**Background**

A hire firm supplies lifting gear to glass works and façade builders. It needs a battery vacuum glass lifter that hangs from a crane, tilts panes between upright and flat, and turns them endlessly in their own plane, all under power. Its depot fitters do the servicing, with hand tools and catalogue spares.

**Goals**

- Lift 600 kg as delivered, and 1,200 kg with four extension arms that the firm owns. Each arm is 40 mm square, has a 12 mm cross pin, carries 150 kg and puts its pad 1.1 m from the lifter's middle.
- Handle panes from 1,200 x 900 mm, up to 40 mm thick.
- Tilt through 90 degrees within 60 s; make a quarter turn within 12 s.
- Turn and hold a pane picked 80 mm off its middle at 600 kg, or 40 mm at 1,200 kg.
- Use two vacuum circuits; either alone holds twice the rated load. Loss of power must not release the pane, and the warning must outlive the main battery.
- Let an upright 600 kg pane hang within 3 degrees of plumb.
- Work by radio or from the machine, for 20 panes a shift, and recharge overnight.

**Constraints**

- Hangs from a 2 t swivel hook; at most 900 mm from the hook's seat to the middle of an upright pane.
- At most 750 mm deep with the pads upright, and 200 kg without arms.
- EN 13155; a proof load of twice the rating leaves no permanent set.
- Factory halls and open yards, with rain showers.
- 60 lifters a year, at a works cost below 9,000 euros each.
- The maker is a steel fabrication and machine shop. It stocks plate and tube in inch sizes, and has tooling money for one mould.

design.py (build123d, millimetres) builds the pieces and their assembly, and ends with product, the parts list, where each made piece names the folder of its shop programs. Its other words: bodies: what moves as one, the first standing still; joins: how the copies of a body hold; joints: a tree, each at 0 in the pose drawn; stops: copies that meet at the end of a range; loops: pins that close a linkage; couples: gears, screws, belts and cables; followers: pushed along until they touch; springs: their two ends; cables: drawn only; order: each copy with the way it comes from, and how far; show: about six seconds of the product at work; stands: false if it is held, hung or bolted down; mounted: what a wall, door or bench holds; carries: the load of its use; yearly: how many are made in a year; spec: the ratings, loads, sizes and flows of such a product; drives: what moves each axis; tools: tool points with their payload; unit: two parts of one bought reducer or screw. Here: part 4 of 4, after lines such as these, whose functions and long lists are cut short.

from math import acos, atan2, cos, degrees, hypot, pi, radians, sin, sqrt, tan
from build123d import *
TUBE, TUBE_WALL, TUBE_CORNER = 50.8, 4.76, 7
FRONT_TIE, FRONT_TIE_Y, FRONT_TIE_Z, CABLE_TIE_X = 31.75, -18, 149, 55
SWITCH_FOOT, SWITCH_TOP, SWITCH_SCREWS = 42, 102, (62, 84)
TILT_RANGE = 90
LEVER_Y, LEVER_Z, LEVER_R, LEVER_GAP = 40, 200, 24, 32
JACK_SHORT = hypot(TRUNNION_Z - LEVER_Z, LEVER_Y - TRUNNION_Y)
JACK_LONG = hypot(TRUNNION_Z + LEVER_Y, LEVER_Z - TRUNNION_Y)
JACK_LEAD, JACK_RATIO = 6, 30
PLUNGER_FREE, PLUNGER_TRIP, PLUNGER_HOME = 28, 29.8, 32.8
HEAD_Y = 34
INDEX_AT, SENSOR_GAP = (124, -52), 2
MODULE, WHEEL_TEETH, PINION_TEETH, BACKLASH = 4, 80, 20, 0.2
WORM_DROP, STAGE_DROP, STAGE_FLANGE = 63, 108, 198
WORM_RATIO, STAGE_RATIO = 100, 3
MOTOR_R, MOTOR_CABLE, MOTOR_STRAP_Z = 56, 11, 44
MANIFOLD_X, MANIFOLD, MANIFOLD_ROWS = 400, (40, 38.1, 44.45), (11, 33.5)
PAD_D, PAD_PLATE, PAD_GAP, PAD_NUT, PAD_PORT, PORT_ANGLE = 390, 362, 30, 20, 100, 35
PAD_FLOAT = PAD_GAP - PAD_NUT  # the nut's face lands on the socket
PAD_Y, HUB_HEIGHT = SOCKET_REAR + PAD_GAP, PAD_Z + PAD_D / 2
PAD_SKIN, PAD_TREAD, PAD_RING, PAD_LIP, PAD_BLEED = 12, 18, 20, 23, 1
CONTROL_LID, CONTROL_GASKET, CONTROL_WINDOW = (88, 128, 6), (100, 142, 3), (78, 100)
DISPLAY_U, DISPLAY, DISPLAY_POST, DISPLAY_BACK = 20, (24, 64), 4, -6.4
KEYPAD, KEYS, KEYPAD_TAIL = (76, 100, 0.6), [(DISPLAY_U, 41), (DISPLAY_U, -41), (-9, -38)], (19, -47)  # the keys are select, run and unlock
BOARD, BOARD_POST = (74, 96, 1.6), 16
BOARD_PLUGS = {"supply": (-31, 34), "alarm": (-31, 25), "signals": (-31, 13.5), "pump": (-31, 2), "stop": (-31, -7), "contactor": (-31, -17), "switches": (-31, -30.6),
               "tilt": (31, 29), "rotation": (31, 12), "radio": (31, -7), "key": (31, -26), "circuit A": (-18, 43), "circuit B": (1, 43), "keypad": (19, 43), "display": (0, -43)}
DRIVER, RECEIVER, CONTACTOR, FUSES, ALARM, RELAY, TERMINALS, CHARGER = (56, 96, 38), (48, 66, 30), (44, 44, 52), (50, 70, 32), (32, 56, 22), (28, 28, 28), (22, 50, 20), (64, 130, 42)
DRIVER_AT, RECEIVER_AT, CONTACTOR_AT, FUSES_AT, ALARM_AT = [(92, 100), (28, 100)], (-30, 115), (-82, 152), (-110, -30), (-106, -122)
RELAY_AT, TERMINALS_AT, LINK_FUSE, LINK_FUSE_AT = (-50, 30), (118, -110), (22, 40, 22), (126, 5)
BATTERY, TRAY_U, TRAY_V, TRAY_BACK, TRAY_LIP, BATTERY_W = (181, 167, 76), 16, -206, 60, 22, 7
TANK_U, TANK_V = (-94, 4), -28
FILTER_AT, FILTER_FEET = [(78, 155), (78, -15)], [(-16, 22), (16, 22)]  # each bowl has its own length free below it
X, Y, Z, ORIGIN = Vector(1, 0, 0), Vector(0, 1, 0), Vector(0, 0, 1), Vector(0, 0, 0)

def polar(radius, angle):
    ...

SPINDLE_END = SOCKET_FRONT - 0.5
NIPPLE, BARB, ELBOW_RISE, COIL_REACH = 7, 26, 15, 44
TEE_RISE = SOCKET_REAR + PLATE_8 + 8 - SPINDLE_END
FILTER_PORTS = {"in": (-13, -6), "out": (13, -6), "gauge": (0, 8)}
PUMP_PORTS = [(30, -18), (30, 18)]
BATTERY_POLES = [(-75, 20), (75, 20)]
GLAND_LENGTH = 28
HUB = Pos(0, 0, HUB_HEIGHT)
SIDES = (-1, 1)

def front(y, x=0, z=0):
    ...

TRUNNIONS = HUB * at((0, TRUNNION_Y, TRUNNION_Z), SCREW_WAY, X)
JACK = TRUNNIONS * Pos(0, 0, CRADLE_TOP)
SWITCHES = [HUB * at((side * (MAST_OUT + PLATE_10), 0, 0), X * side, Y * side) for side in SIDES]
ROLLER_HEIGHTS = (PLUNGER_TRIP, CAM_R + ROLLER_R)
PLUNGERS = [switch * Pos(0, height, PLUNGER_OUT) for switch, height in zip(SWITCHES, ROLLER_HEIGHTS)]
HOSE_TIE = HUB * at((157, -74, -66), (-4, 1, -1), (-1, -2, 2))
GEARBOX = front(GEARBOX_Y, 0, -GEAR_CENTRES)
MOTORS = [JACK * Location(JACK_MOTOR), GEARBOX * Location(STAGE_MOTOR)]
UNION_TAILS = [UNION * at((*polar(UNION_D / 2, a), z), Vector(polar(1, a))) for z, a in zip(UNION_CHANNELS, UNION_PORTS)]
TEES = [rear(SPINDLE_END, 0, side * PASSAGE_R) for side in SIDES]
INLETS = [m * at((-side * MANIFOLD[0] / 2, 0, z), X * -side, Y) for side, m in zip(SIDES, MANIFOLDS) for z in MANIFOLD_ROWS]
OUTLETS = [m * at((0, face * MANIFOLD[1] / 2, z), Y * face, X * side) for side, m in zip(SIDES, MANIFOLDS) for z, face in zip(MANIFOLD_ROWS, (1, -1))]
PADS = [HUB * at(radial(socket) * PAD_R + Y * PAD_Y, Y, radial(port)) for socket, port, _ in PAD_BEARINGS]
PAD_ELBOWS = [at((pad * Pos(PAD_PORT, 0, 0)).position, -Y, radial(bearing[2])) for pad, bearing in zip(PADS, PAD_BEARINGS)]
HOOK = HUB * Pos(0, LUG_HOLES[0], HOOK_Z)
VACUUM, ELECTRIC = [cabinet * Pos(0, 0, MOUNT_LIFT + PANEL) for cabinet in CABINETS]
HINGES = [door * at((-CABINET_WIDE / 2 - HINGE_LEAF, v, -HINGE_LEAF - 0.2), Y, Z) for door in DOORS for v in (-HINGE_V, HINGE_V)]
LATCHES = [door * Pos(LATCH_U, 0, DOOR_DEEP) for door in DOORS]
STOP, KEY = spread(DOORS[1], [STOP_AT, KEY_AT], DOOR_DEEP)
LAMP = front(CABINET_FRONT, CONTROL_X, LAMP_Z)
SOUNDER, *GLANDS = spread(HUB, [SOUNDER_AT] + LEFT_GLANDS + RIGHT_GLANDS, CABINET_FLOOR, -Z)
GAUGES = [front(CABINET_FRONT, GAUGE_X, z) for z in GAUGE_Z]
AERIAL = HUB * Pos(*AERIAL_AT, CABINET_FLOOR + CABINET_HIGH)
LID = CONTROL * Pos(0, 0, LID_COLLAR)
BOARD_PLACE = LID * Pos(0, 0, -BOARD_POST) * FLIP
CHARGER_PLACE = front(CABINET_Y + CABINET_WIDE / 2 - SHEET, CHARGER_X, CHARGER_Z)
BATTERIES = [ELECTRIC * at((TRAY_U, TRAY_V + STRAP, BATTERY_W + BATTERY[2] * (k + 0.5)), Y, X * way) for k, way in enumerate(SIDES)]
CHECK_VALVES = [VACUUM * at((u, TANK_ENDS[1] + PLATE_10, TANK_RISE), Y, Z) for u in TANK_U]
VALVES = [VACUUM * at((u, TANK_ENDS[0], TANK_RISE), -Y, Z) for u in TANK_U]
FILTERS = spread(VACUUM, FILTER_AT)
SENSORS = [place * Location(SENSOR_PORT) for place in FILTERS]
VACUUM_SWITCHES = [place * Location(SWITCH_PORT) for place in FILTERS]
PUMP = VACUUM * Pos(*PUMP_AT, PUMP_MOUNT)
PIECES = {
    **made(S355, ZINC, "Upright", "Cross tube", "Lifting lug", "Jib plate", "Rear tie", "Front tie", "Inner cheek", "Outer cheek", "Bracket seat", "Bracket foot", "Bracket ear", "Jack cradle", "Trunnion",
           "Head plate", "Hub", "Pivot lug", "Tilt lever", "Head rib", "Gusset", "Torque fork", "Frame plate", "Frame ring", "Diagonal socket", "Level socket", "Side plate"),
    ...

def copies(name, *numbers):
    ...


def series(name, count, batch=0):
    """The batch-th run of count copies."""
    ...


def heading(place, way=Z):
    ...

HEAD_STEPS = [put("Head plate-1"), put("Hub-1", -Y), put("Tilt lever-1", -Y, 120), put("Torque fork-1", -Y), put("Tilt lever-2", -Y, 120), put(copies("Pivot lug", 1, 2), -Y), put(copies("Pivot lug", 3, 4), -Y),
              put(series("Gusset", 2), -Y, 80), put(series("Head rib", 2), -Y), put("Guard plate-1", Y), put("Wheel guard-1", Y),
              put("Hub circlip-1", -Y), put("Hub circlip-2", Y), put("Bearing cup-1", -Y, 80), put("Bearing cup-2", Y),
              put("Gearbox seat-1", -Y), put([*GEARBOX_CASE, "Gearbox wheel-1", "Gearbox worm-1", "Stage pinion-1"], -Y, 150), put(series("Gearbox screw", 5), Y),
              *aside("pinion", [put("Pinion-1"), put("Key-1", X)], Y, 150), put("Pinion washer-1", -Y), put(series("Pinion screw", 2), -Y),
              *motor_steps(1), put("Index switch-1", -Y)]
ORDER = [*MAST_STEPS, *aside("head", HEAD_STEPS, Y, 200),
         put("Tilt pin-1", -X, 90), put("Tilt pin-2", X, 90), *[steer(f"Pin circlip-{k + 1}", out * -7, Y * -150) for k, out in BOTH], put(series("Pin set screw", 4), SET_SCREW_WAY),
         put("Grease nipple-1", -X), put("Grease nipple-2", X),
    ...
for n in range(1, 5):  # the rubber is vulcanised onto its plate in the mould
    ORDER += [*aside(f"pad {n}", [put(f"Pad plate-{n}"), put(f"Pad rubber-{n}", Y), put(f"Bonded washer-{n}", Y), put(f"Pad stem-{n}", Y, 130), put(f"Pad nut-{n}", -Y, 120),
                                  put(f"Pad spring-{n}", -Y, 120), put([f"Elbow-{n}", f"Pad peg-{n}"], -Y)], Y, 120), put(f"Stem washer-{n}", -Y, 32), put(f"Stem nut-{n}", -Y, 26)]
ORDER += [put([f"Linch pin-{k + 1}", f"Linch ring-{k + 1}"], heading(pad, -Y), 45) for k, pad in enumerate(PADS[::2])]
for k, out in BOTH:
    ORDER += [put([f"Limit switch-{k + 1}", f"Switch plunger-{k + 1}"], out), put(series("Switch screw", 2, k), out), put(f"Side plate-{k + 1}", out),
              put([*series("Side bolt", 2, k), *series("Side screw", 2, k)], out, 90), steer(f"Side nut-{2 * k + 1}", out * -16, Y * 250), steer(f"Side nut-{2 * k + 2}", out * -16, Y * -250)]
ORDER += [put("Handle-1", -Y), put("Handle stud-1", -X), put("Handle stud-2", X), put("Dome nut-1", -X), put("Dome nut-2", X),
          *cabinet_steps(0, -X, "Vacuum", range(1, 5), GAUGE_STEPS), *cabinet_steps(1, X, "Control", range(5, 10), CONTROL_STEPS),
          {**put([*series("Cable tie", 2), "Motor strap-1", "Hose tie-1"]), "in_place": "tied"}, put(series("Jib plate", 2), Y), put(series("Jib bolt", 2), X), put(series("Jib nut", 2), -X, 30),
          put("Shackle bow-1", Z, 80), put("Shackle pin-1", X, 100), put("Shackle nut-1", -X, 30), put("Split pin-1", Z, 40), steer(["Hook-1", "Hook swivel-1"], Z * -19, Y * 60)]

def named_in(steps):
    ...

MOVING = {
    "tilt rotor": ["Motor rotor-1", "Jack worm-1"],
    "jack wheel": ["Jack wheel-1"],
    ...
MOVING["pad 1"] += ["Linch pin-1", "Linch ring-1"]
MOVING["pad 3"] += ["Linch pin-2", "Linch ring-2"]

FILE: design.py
def rest_of(names):
    return [name for name in names if not any(name in body for body in MOVING.values())]


MOVING["head"] = [*rest_of(named_in(HEAD_STEPS)), *series("Tilt pin", 2), *series("Pin circlip", 3), *series("Pin set screw", 4), *series("Union O-ring", 4), *copies("Hose tail", 5, 6),
                  "Clevis pin-1", "Lip seal-1", "Union sleeve-1", "Torque pin-1", "Pinion guard-1", *series("Guard screw", 2), *series("Grease nipple", 2), "Motor strap-1", "Hose tie-1"]
# The hook is the crane's. The shackle swings in it and in the lug, though both count with the mast here
BODIES = {"crane": ["Hook swivel-1"], "mast": rest_of(named_in(ORDER)[:-1]), **MOVING}


def joined(how, first, *others):
    return [[first, other, how] for other in others]


# Welds are MAG fillets; TIG on the screw cover, the cabinets and the doors, whose own corner seams are welded too
# Every machine screw without a locknut takes medium thread locker, and every port thread sealant
JOINS = [
    *joined("weld", "Cross tube-1", "Lifting lug-1"), *joined("weld", "Jack cradle-1", *series("Trunnion", 2)), *joined("weld", "Screw cover-1", "Cover cap-1"),
    *joined("weld", "Head plate-1", "Hub-1", *series("Pivot lug", 4), *series("Tilt lever", 2), *series("Head rib", 2), *series("Gusset", 2)),
    *joined("weld", "Hub-1", "Torque fork-1", *series("Tilt lever", 2), *series("Gusset", 2)), *joined("weld", "Guard plate-1", "Head plate-1", "Wheel guard-1"),
    *joined("weld", "Frame plate-1", *series("Diagonal socket", 4), *series("Level socket", 2)), *joined("weld", "Frame ring-1", *series("Diagonal socket", 4), *series("Level socket", 2)),
    *joined("snap", "Hub-1", *series("Hub circlip", 2)), *joined("press", "Hub-1", *series("Bearing cup", 2), "Lip seal-1"), *joined("press", "Spindle-1", "Bearing cone-2", "Rear seal-1"),
    ["Pin circlip-3", "Clevis pin-1", "snap"], ["Torque pin-1", "Union sleeve-1", "press"], ["Inlet cap-1", "Charger-1", "press"], ["Shackle bow-1", "Hook-1", "linked"], *joined("tie", "Front tie-1", *series("Cable tie", 2)),
    *joined("glue", "Spindle-1", "Union screw-1", *series("Passage plug", 2)),  # thread locker, which also seals the plugs
    ["Display-1", "Control lid-1", "glue"],  # a silicone bead seals the window
    ["Keypad-1", "Control lid-1", "glue"], ["Motor stator-2", "Motor strap-1", "tie"],
    *[[f"Pad rubber-{n}", f"Pad plate-{n}", "overmould"] for n in range(1, 5)], *[[f"Hinge pin-{n}", f"Fixed leaf-{n}", "press"] for n in range(1, 5)],
]
for k, kind in enumerate(("Vacuum", "Control")):
    n = k + 1
    JOINS += [*joined("weld", f"Upright-{n}", "Cross tube-1", "Rear tie-1", "Front tie-1", f"Inner cheek-{n}", f"Outer cheek-{n}", f"Bracket seat-{n}", *series("Spacer", 2, k), *series("Side boss", 2, k)),
              [f"Bracket foot-{n}", f"Bracket ear-{n}", "weld"], *joined("weld", f"Reserve tube-{n}", *series("Reserve end", 2, k)),
              [f"Pivot bush-{2 * n - 1}", f"Outer cheek-{n}", "press"], [f"Pivot bush-{2 * n}", f"Inner cheek-{n}", "press"], [f"Trunnion race-{n}", f"Bracket ear-{n}", "press"],
              *joined("weld", f"{kind} cabinet-1", f"Latch keeper-{n}", *series("Fixed leaf", 2, k)), *joined("weld", f"{kind} door-1", *series("Door leaf", 2, k)),
              [f"Door seal-{n}", f"{kind} cabinet-1", "glue"], [f"Pin circlip-{n}", f"Tilt pin-{n}", "snap"], *joined("press", f"Battery-{n}", *series("Pole boot", 2, k)),
              [f"Gauge pointer-{n}", f"Gauge dial-{n}", "press"],  # it sits on the arbor of the gauge's movement
              *joined("crimp", f"Gauge case-{n}", f"Gauge window-{n}", f"Gauge dial-{n}")]


# ---------------------------------------------------------------- hoses and cables

def spot(body, place, point=ORIGIN, way=None):
    """A point of a route, given in a place's own axes, with the way that the cable runs there."""
    return body, (place * Pos(point)).position, None if way is None else heading(place, Vector(way))


def via(body, *points, place=HUB):
    return [spot(body, place, point) for point in points]


def cable(diameter, finish, *route):
    through = []
    for k, (body, point, way) in enumerate(route):
        if way is None:
            way = (route[k + 1][1] - point).normalized() + (point - route[k - 1][1]).normalized()
        through.append([body, list(point), list(way.normalized())])
    return {"d": diameter, "finish": finish, "through": through}


def out_of(gland, shift=(0, 0)):
    return [spot("mast", GLANDS[gland], (*shift, z), Z) for z in (-12, GLAND_LENGTH)]


def into(gland, shift=(0, 0)):
    return [spot("mast", GLANDS[gland], (*shift, z), -Z) for z in (GLAND_LENGTH, -12)]


def plug(plate, size, middle, way, shift=0):
    return spot("mast", plate, (middle[0] + shift, middle[1], size[2] + 6), Z * way)


def board_plug(name, way=1, shift=0):
    u, v = BOARD_PLUGS[name]
    return spot("mast", BOARD_PLACE, (u, v + shift, BOARD[2]), Z * way)


def left(*points):
    return via("mast", *points, place=VACUUM)


def right(*points):
    return via("mast", *points, place=ELECTRIC)


def elbow_end(body, place, way):
    return spot(body, place, (BARB, 0, ELBOW_RISE), X * way)


def filter_port(k, name, way):
    return spot("mast", FILTERS[k], (*FILTER_PORTS[name], 42 + BARB), Z * way)


def pole(battery, k, way):
    return spot("mast", BATTERIES[battery], (*BATTERY_POLES[k], BATTERY[1] - 2), Z * way)


def through_ties(y, z, way):
    """y and z count from the front tie's middle."""
    return [spot("mast", HUB, (side * way * CABLE_TIE_X, FRONT_TIE_Y + y, FRONT_TIE_Z + z), X * way) for side in SIDES]


def across_mast(y, z):
    """From right to left before the front tie."""
    before = (FRONT_TIE_Y + y - 110, FRONT_TIE_Z + z + 26)
    return [*via("mast", (168, *before)), *through_ties(y, z, -1), *via("mast", (-165, *before))]


def tilt_loop(start, leaving, end, arriving):
    """The free length between mast and head; it is longest with the pane upright, and slackens as the head tilts."""
    return [spot("mast", HUB, start, leaving), spot("head", HUB, end, arriving)]


BLUE, PALE, RUBBER, RED, WIRE = "#1565b0 plastic", "#aeb6bd plastic", "black rubber", "red plastic", "grey plastic"
MAIN_HOSE, HOSE = 14, 12
PUMP_ROUTES = [[(-7, -149, 155), (-67, -30, 95), (-100, 158, 130)], [(-8, -113, 155), (-35, 32, 81), (-6, 161, 123)]]
GAUGE_ROUTES = [[(96, 125, 112)], [(86, -2, 108), (110, -10, 112)]]

# Each circuit: pump head, check valve, reserve, valve, filter (with sensor and gauge), union, spindle, tee, both manifolds, two diagonal pads.
HOSES = [
    cable(MAIN_HOSE, BLUE, filter_port(0, "out", 1), *left((102, 95, 130), (100, -40, 132), (98, -130, 72)), *out_of(0),
          *via("mast", (-182, -286, 172), (-160, -150, 201)), *through_ties(-19.5, 11, 1), *via("mast", (154, -74, 210)),
          spot("mast", HUB, (211, -101, 183), (22, -10, -45)), spot("head", HOSE_TIE, X * -MOTOR_CABLE / 2, Z), spot("head", UNION_TAILS[0], Z * BARB, -Z)),
    cable(MAIN_HOSE, PALE, filter_port(1, "out", 1), *left((110, -52, 113), (140, -132, 73)), *out_of(1),
          *via("mast", (-188, -333, 167)), *tilt_loop((-213, -161, 87), (-8, 66, -27), (-140, -65, -81), (30, -4, -5)), spot("head", UNION_TAILS[1], Z * BARB, -Z)),
    cable(HOSE, BLUE, elbow_end("frame", OUTLETS[0], 1), *via("frame", (-555, 146, 11), (-617, 150, -87)), *via("pad 1", (-569, 150, -188)), elbow_end("pad 1", PAD_ELBOWS[0], -1)),
    cable(HOSE, RUBBER, elbow_end("frame", OUTLETS[1], 1), *via("frame", (-509, 56, 77), (-563, 101, 105), (-517, 158, 93)), *via("pad 2", (-429, 147, 82)), elbow_end("pad 2", PAD_ELBOWS[1], -1)),
    cable(HOSE, BLUE, elbow_end("frame", OUTLETS[2], 1), *via("frame", (515, 146, 54), (560, 148, 122)), *via("pad 3", (515, 150, 192)), elbow_end("pad 3", PAD_ELBOWS[2], -1)),
    cable(HOSE, PALE, elbow_end("frame", OUTLETS[3], 1), *via("frame", (466, 77, 26), (433, 86, -78)), *via("pad 4", (376, 143, -120)), elbow_end("pad 4", PAD_ELBOWS[3], -1)),
]
for k, colour in enumerate((BLUE, PALE)):
    row, tee_y = TUBE / 2 + MANIFOLD_ROWS[k], SPINDLE_END + TEE_RISE
    HOSES += [cable(HOSE, colour, spot("frame", TEES[k], (side * BARB, 0, TEE_RISE), X * side), *via("frame", (side * 150, tee_y, row - 22), (side * 215, tee_y - 9, row)),
                    spot("frame", INLETS[k + side + 1], Z * BARB, -Z)) for side in SIDES]
    HOSES += [
        cable(HOSE, colour, spot("mast", PUMP, (*PUMP_PORTS[k], 102), Z), *left(*PUMP_ROUTES[k]), spot("mast", CHECK_VALVES[k], (BARB, 0, 26), -X)),
        cable(HOSE, colour, spot("mast", VALVES[k], (15 + BARB, 0, 53), X), *left(((-18, 11, 141), (37, -51, 134))[k]), filter_port(k, "in", -1)),
        cable(6, colour, filter_port(k, "gauge", 1), *left(*GAUGE_ROUTES[k]), spot("mast", GAUGES[k], (-BARB, 0, -37), X)),
    ]

# Supply rails
#   24 V battery: two 12 V 22 Ah in series through a 70 A fuse, to the fuse block; the charger feeds it with 4 A through a 10 A fuse.
#   24 V drives, 50 A fuse: contactor, then both drivers, on 6 mm2. A motor takes 21 A at its rating; the drivers limit tilt to 31 A and rotation to 18 A.
#     A driver of 10 milliohms loses 4.4 W, for 42 s a tilt.
#   24 V pump, 10 A fuse: pump relay, then pump (4 A).
#   24 V control, 2 A fuse: board, key switch and back (1.3 A with every coil on). The board makes 12 V and 5 V (0.1 A), and a second, short-proof 5 V for the vacuum sensors.
#   24 V release: dead while a pane is held. Its relay pulls in only on the unlock key or the receiver's two-key contact together with the controller's command, and drops out on grip.
#   9 V battery: through the key's second pole, it keeps the warning alive when the 24 V fails. The board measures it.
# Loads and inputs; every cable but the battery leads has its return core
#   Tilt and rotation motors with their brakes: 2 x 4 and 2 x 0.75 mm2 from each driver; the board sends speed, direction and brake release.
#     Coding pins let each drive's leads fit only their own driver and their own port on the board.
#   Stop button: feeds the contactor's coil and both brakes through the contactor's own auxiliary contact. It cuts and brakes both drives, and leaves vacuum and warning live.
#     Pulled out, it starts nothing until the key is turned to start; the board reads that rail, and drops every command when it falls.
#   Valve, vacuum sensor and vacuum switch: six cores for each circuit from the board to the terminal block, none of them a live 24 V supply; then a lead each.
#     Either vacuum switch starts pump and sounder without the controller.
#   Two limit switches (two cores, closed in mid travel) and the index switch (three): to the board. Glands that pass several cables have inserts
#   Receiver, aerial, keypad, display, lamp, sounder and pump relay: a lead each. The operator carries the radio handset; the keypad gives every command without it.
WIRES = [
    cable(5, RED, pole(0, 0, 1), *right((92, -14, 65), (112, 5, 52)), plug(ELECTRIC, LINK_FUSE, LINK_FUSE_AT, -1, -4)),
    cable(5, RED, pole(1, 1, 1), *right((92, -14, 101), (122, 6, 72)), plug(ELECTRIC, LINK_FUSE, LINK_FUSE_AT, -1, 4)),
    cable(5, RED, pole(0, 1, 1), *right((-60, -14, 65), (-78, 2, 66), (-91, -18, 60)), plug(ELECTRIC, FUSES, FUSES_AT, -1, 18)),
    cable(5, RUBBER, pole(1, 0, 1), *right((-60, -14, 101), (-86, -4, 92)), plug(ELECTRIC, FUSES, FUSES_AT, -1, 11)),
    cable(9, RUBBER, plug(ELECTRIC, FUSES, FUSES_AT, 1, 3), *right((-101, 6, 78), (-102, 124, 93)), plug(ELECTRIC, CONTACTOR, CONTACTOR_AT, -1, -13)),
    cable(9, RUBBER, plug(ELECTRIC, CONTACTOR, CONTACTOR_AT, 1, 3), *right((-5, 140, 104)), plug(ELECTRIC, DRIVER, DRIVER_AT[0], -1, -19)),
    cable(9, RUBBER, plug(ELECTRIC, CONTACTOR, CONTACTOR_AT, 1, 13), *right((-33, 126, 93)), plug(ELECTRIC, DRIVER, DRIVER_AT[1], -1, -19)),
    cable(5, RUBBER, plug(CHARGER_PLACE, CHARGER, (0, 0), 1), *right((50, 60, 108), (-85, 5, 104)), plug(ELECTRIC, FUSES, FUSES_AT, -1, -5)),
    cable(MOTOR_CABLE, RUBBER, plug(ELECTRIC, DRIVER, DRIVER_AT[0], 1, 0), *right((67, 72, 90), (-61, 12, 105), (-98, -60, 104), (-97, -150, 70)), *out_of(6),
          *via("mast", (202, -316, 185), (109, -319, 179)), spot("jack", MOTORS[0], (70, 0, 146), -X)),
    cable(MOTOR_CABLE, RUBBER, plug(ELECTRIC, DRIVER, DRIVER_AT[1], 1, 0), *right((3, 72, 89), (-81, 31, 93), (-125, -55, 104), (-132, -150, 72)), *out_of(7),
          *via("mast", (229, -322, 172)), spot("mast", HUB, (213, -156, 168), (4, 28, -42)), spot("head", HOSE_TIE, X * MAIN_HOSE / 2, Z),
          *via("head", (84, -91, -106), (92, -86, -168), (150, -61, -201), (200, -42, -218)),
          spot("head", MOTORS[1], (MOTOR_R + MOTOR_CABLE / 2, 0, MOTOR_STRAP_Z), Z), spot("head", MOTORS[1], (64, 0, 137), Z)),
    cable(6, RUBBER, plug(ELECTRIC, FUSES, FUSES_AT, 1, -11), *right((-104, -10, 60), (-74, 20, 58)), plug(ELECTRIC, RELAY, RELAY_AT, -1, -7)),
    cable(7, RUBBER, plug(ELECTRIC, RELAY, RELAY_AT, 1, 7), *right((-62, 14, 78), (-104, -50, 76), (-98, -140, 47)), *out_of(4), *via("mast", (184, -292, 189)), *across_mast(-15.5, -0.5),
          *via("mast", (-216, -280, 186)), *into(2), *left((88, -172, 82), (45, -160, 118), (-40, -160, 124)), spot("mast", PUMP, (-40, 0, 72), -Z)),
    cable(3, WIRE, board_plug("pump"), *right((-90, 66, 46), (-60, 42, 54)), plug(ELECTRIC, RELAY, RELAY_AT, -1)),
    *[cable(5, WIRE, board_plug(name), *right((-108, 10, 88 + shift), (-128, -70, 84 + shift), (-132, -160, 42 + shift)), *out_of(5, (shift, 0)), *via("mast", (172, -325, 172 + shift)),
            *across_mast(-23.5, shift - 1), *via("mast", (-220, -315, 168 + shift)), *into(3, (shift, 0)), *left((122 + shift, -145, 84)), plug(VACUUM, TERMINALS, TERMINALS_AT, -1, shift))
      for name, shift in (("circuit A", -2.6), ("circuit B", 2.6))],
    *[cable(4, WIRE, plug(VACUUM, TERMINALS, TERMINALS_AT, 1, 2 * k - 5), *left((80, -96, 104), (u + 30, -70, 132 - 6 * k)), spot("mast", VALVES[k], (COIL_REACH, 0, 25), -X)) for k, u in enumerate(TANK_U)],
    *[cable(4, WIRE, plug(VACUUM, TERMINALS, TERMINALS_AT, 1, 2 * k - 1), *left((110 + 3 * k, -92 + 4 * k, 45), (106, v + 5, 42 - 5 * k), (94, v + 32, 56)), spot("mast", VACUUM_SWITCHES[k], (16, 0, 21), -X))
      for k, (_, v) in enumerate(FILTER_AT)],
    *[cable(4, WIRE, plug(VACUUM, TERMINALS, TERMINALS_AT, 1, 2 * k + 3), *left(*route), spot("mast", SENSORS[k], (16, 0, 32), -X))
      for k, route in enumerate(([(119, -90, 44), (117, -15, 32), (124, 90, 15)], [(126, -92, 42), (130, -62, 18)]))],
    cable(4, WIRE, plug(ELECTRIC, FUSES, FUSES_AT, 1, -18), *right((-102, -20, 62), (-103, 21, 48)), board_plug("supply", -1)),
    cable(4, WIRE, board_plug("key"), *right((-96, 128, 60), (-125, 172, 147)), *via("door 2", (-138, 84, 106), place=ELECTRIC), spot("door 2", KEY, Z * -42, Z)),
    cable(4, WIRE, board_plug("stop"), *right((-99, 114, 48), (-129, 190, 148)), *via("door 2", (-137, 131, 106), place=ELECTRIC), spot("door 2", STOP, Z * -42, Z)),
    cable(4, WIRE, board_plug("contactor"), *right((-100, 120, 74)), plug(ELECTRIC, CONTACTOR, CONTACTOR_AT, -1, -5)),
    cable(5, WIRE, board_plug("tilt"), *right((-40, 52, 70), (50, 84, 70)), plug(ELECTRIC, DRIVER, DRIVER_AT[0], -1, -10)),
    cable(5, WIRE, board_plug("rotation"), *right((-20, 86, 72)), plug(ELECTRIC, DRIVER, DRIVER_AT[1], -1, -10)),
    cable(4, WIRE, board_plug("radio"), *right((-60, 106, 70)), plug(ELECTRIC, RECEIVER, RECEIVER_AT, -1)),
    cable(3, RUBBER, spot("mast", AERIAL, Z * -18, -Z), *right((10, 150, 68), (-10, 122, 56)), plug(ELECTRIC, RECEIVER, RECEIVER_AT, -1, 14)),
    cable(3, WIRE, board_plug("alarm"), *right((-110, 34, 42), (-90, -60, 52)), plug(ELECTRIC, ALARM, ALARM_AT, -1)),
    cable(3, WIRE, board_plug("signals", 1, 2), *right((-104, 60, 44), (-92, 0, 60)), spot("mast", LAMP, Z * -40, Z)),
    cable(3, WIRE, board_plug("signals", 1, -2), *right((-100, 60, 54), (-92, -50, 120)), spot("mast", SOUNDER, Z * -40, Z)),
    cable(1, WIRE, board_plug("display"), *via("mast", (0, -46, 6), (2, -50, 1), (9, -43, -6), place=BOARD_PLACE), spot("mast", LID, (DISPLAY_U - 2, 32, DISPLAY_BACK - 1.5), -Y)),
    cable(0.5, WIRE, board_plug("keypad"), *via("mast", (19, 46, 6), (19, 49, 1), (19, 48, -8), place=BOARD_PLACE), spot("mast", LID, (*KEYPAD_TAIL, CONTROL_LID[2] - KEYPAD[2]), Z)),
]
SWITCH_ROUTES = [
    [*across_mast(-19, -7)[:3], *via("mast", (-118, -38, 146), (-146, -24, 138)), spot("mast", SWITCHES[0], (0, SWITCH_TOP, 13), -Y)],
    [*via("mast", (172, -140, 180), (156, -40, 165)), spot("mast", SWITCHES[1], (0, SWITCH_TOP, 13), -Y)],
    [*tilt_loop((229, -140, 140), (1, 23, -40), (166, -65, -54), (-44, 21, -15)), spot("head", front(HEAD_Y, *INDEX_AT), Z * 48, -Z)],
]
WIRES += [cable(4, RUBBER, board_plug("switches", 1, 4 * k - 4), *right((-106, 50 + 4 * k, 74), (-136 + 4 * k, -70, 118)), *out_of(8, polar(3, 120 * k)), *via("mast", (246, -320, 176 + 4 * k)), *route)
          for k, route in enumerate(SWITCH_ROUTES)]


# ---------------------------------------------------------------- product

def hinge(name, on, moves, place, way=Z, **more):
    return {"name": name, "type": "hinge", "on": on, "moves": moves, "at": list(place.position), "axis": list(heading(place, way)), **more}


# A pad is rated 150 kg, so the four fitted lift 600 kg. Mast, drives and frame bear 1200 kg, for four more pads on extension arms, which are not fitted.
# At -0.7 bar a pad presses with 8.2 kN: one circuit holds twice the rating on a friction of 0.72, which each batch of rubber must prove on glass.
PAD_KG, RATED_KG = 150, 1200
GLASS = [0, PAD_Y + PAD_LIP, HUB_HEIGHT]

product = {
    "name": "Battery vacuum glass lifter, 600 kg on the four pads fitted, 1200 kg on eight",
    "yearly": 60,
    "pieces": PIECES,
    "bodies": BODIES,
    "joins": JOINS,
    "joints": [
        hinge("swivel", "crane", "mast", HOOK, holds_by="hand"),
        hinge("tilt", "mast", "head", HUB, -X, range=[0, TILT_RANGE]),
        hinge("rotation", "head", "frame", HUB, Y),
        hinge("jack swing", "mast", "jack", TRUNNIONS, -X, range=[-4.5, 11]),
        hinge("stroke", "jack", "screw", TRUNNIONS, -Z, type="slide", range=[0, JACK_LONG - JACK_SHORT]),
        hinge("jack wheel", "jack", "jack wheel", JACK),
        hinge("tilt rotor", "jack", "tilt rotor", MOTORS[0]),
        hinge("pinion", "head", "pinion", GEARBOX, -Z),
        hinge("worm", "head", "worm", GEARBOX * Pos(0, -WORM_DROP, 0), X),
        hinge("rotation rotor", "head", "rotation rotor", MOTORS[1]),
        *[hinge(f"float {n}", "frame", f"pad {n}", pad, -Z, type="slide", range=[0, PAD_FLOAT]) for n, pad in enumerate(PADS, 1)],
        *[hinge(f"plunger {k + 1}", "mast", f"plunger {k + 1}", PLUNGERS[k], Y, type="slide", range=[PLUNGER_FREE - height, PLUNGER_HOME - height]) for k, height in enumerate(ROLLER_HEIGHTS)],
        *[hinge(f"door {n}", "mast", f"door {n}", HINGES[2 * n - 1], -Z, range=[0, 180], after={f"latch {n}": 90}) for n in (1, 2)],
        *[hinge(f"latch {n}", f"door {n}", f"latch {n}", LATCHES[n - 1], range=[0, 90], holds_by=[f"Latch housing-{n}", f"Latch insert-{n}"]) for n in (1, 2)],
    ],
    "stops": [{"joint": f"float {n}", "at": end, "between": [f"{name}-{n}", f"Diagonal socket-{n}"]} for n in range(1, 5) for end, name in ((0, "Stem washer"), (PAD_FLOAT, "Pad nut"))],
    "followers": [{"joint": f"plunger {n}", "between": [f"Switch plunger-{n}", f"Tilt pin-{n}"], "toward": -1} for n in (1, 2)],
    "loops": [{"between": ["screw", "head"], "at": [0, LEVER_Y, HUB_HEIGHT + LEVER_Z], "axis": [1, 0, 0]}],
    "couples": [
        {"follows": "jack wheel", "drive": "stroke", "ratio": 360 / JACK_LEAD, "between": ["Jack wheel-1", "Jack screw-1"], "unit": True},
        {"follows": "tilt rotor", "drive": "jack wheel", "ratio": JACK_RATIO, "between": ["Jack worm-1", "Jack wheel-1"], "unit": True},
        {"follows": "pinion", "drive": "rotation", "ratio": -WHEEL_TEETH / PINION_TEETH, "between": ["Pinion-1", "Gear wheel-1"]},
        {"follows": "worm", "drive": "pinion", "ratio": WORM_RATIO, "between": ["Gearbox worm-1", "Gearbox wheel-1"], "unit": True},
        {"follows": "rotation rotor", "drive": "worm", "ratio": -STAGE_RATIO, "between": ["Stage pinion-1", "Gearbox worm-1"], "unit": True},
    ],
    "drives": [
        # 400 W at 25% efficiency and 6.7 mm/s pull 15 kN. The figures hold with the pane upright, on a lever of 182 mm;
        # with it flat, where the load hangs under the axis, the lever is 124 mm and gives 1860 N m
        {"joint": "tilt", "by": ["Motor stator-1", "Motor rotor-1"], "rated": 2700, "peak": 4000, "speed": 2.1, "brake": True},
        # 1.9 N m through 1200:1 at 45% would give 1000 N m; the rating is the gearbox's 150 N m through the last 4:1.
        # It holds a pane of 600 kg picked 100 mm off its middle, or one of 1200 kg picked 50 mm off.
        {"joint": "rotation", "by": ["Motor stator-2", "Motor rotor-2"], "rated": 600, "peak": 900, "speed": 10, "brake": True},
    ],
    "tools": [{"on": "Frame ring-1", "at": GLASS, "payload_kg": RATED_KG}],
    "springs": [{"copy": f"Pad spring-{n}", "from": [f"pad {n}", list(pad.position)], "to": ["frame", list(pad.position - Y * PAD_GAP)]} for n, pad in enumerate(PADS, 1)],
    "cables": HOSES + WIRES,
    "order": ORDER,
    "show": [
        {"move": {f"float {n}": PAD_FLOAT for n in range(1, 5)}, "seconds": 0.5},
        {"light": True, "seconds": 0.3},
        {"move": {"swivel": 35, "rotation": 180, **{f"float {n}": 0 for n in range(1, 5)}}, "seconds": 2},
        {"move": {"tilt": TILT_RANGE}, "seconds": 2},
        {"move": {"tilt": 0, "rotation": 360, "swivel": 0}, "seconds": 2},
    ],
    "carries": [{"on": series("Diagonal socket", 4), "newtons": RATED_KG * 9.81}],
    "stands": False,
    "mounted": ["Hook swivel-1"],
    "spec": {"grams": 188000, "volts": 24, "size": [1020, 670, None],
             # The whole rating in the plane of the glass, and a pad's share of it with one circuit lost, upright and flat.
             "loads": [{"on": "Frame ring-1", "newtons": RATED_KG * 9.81, "way": list(-Z), "at": GLASS},
                       *[{"on": "Pad plate-1", "newtons": 2 * PAD_KG * 9.81, "way": list(way), "at": list((PADS[0] * Pos(0, 0, PAD_TREAD)).position)} for way in (-Z, Y)]],
             # These are the two ways through spindle and union; the rest of each circuit is hoses and bought units
             "flows": [{"of": "air", "bar": -0.7, "bore": 6, "in": list((tee * Pos(0, 0, -NIPPLE - 6)).position), "out": list((tail * Pos(0, 0, -NIPPLE - 4)).position)}
                       for tee, tail in zip(TEES, UNION_TAILS)]},
}
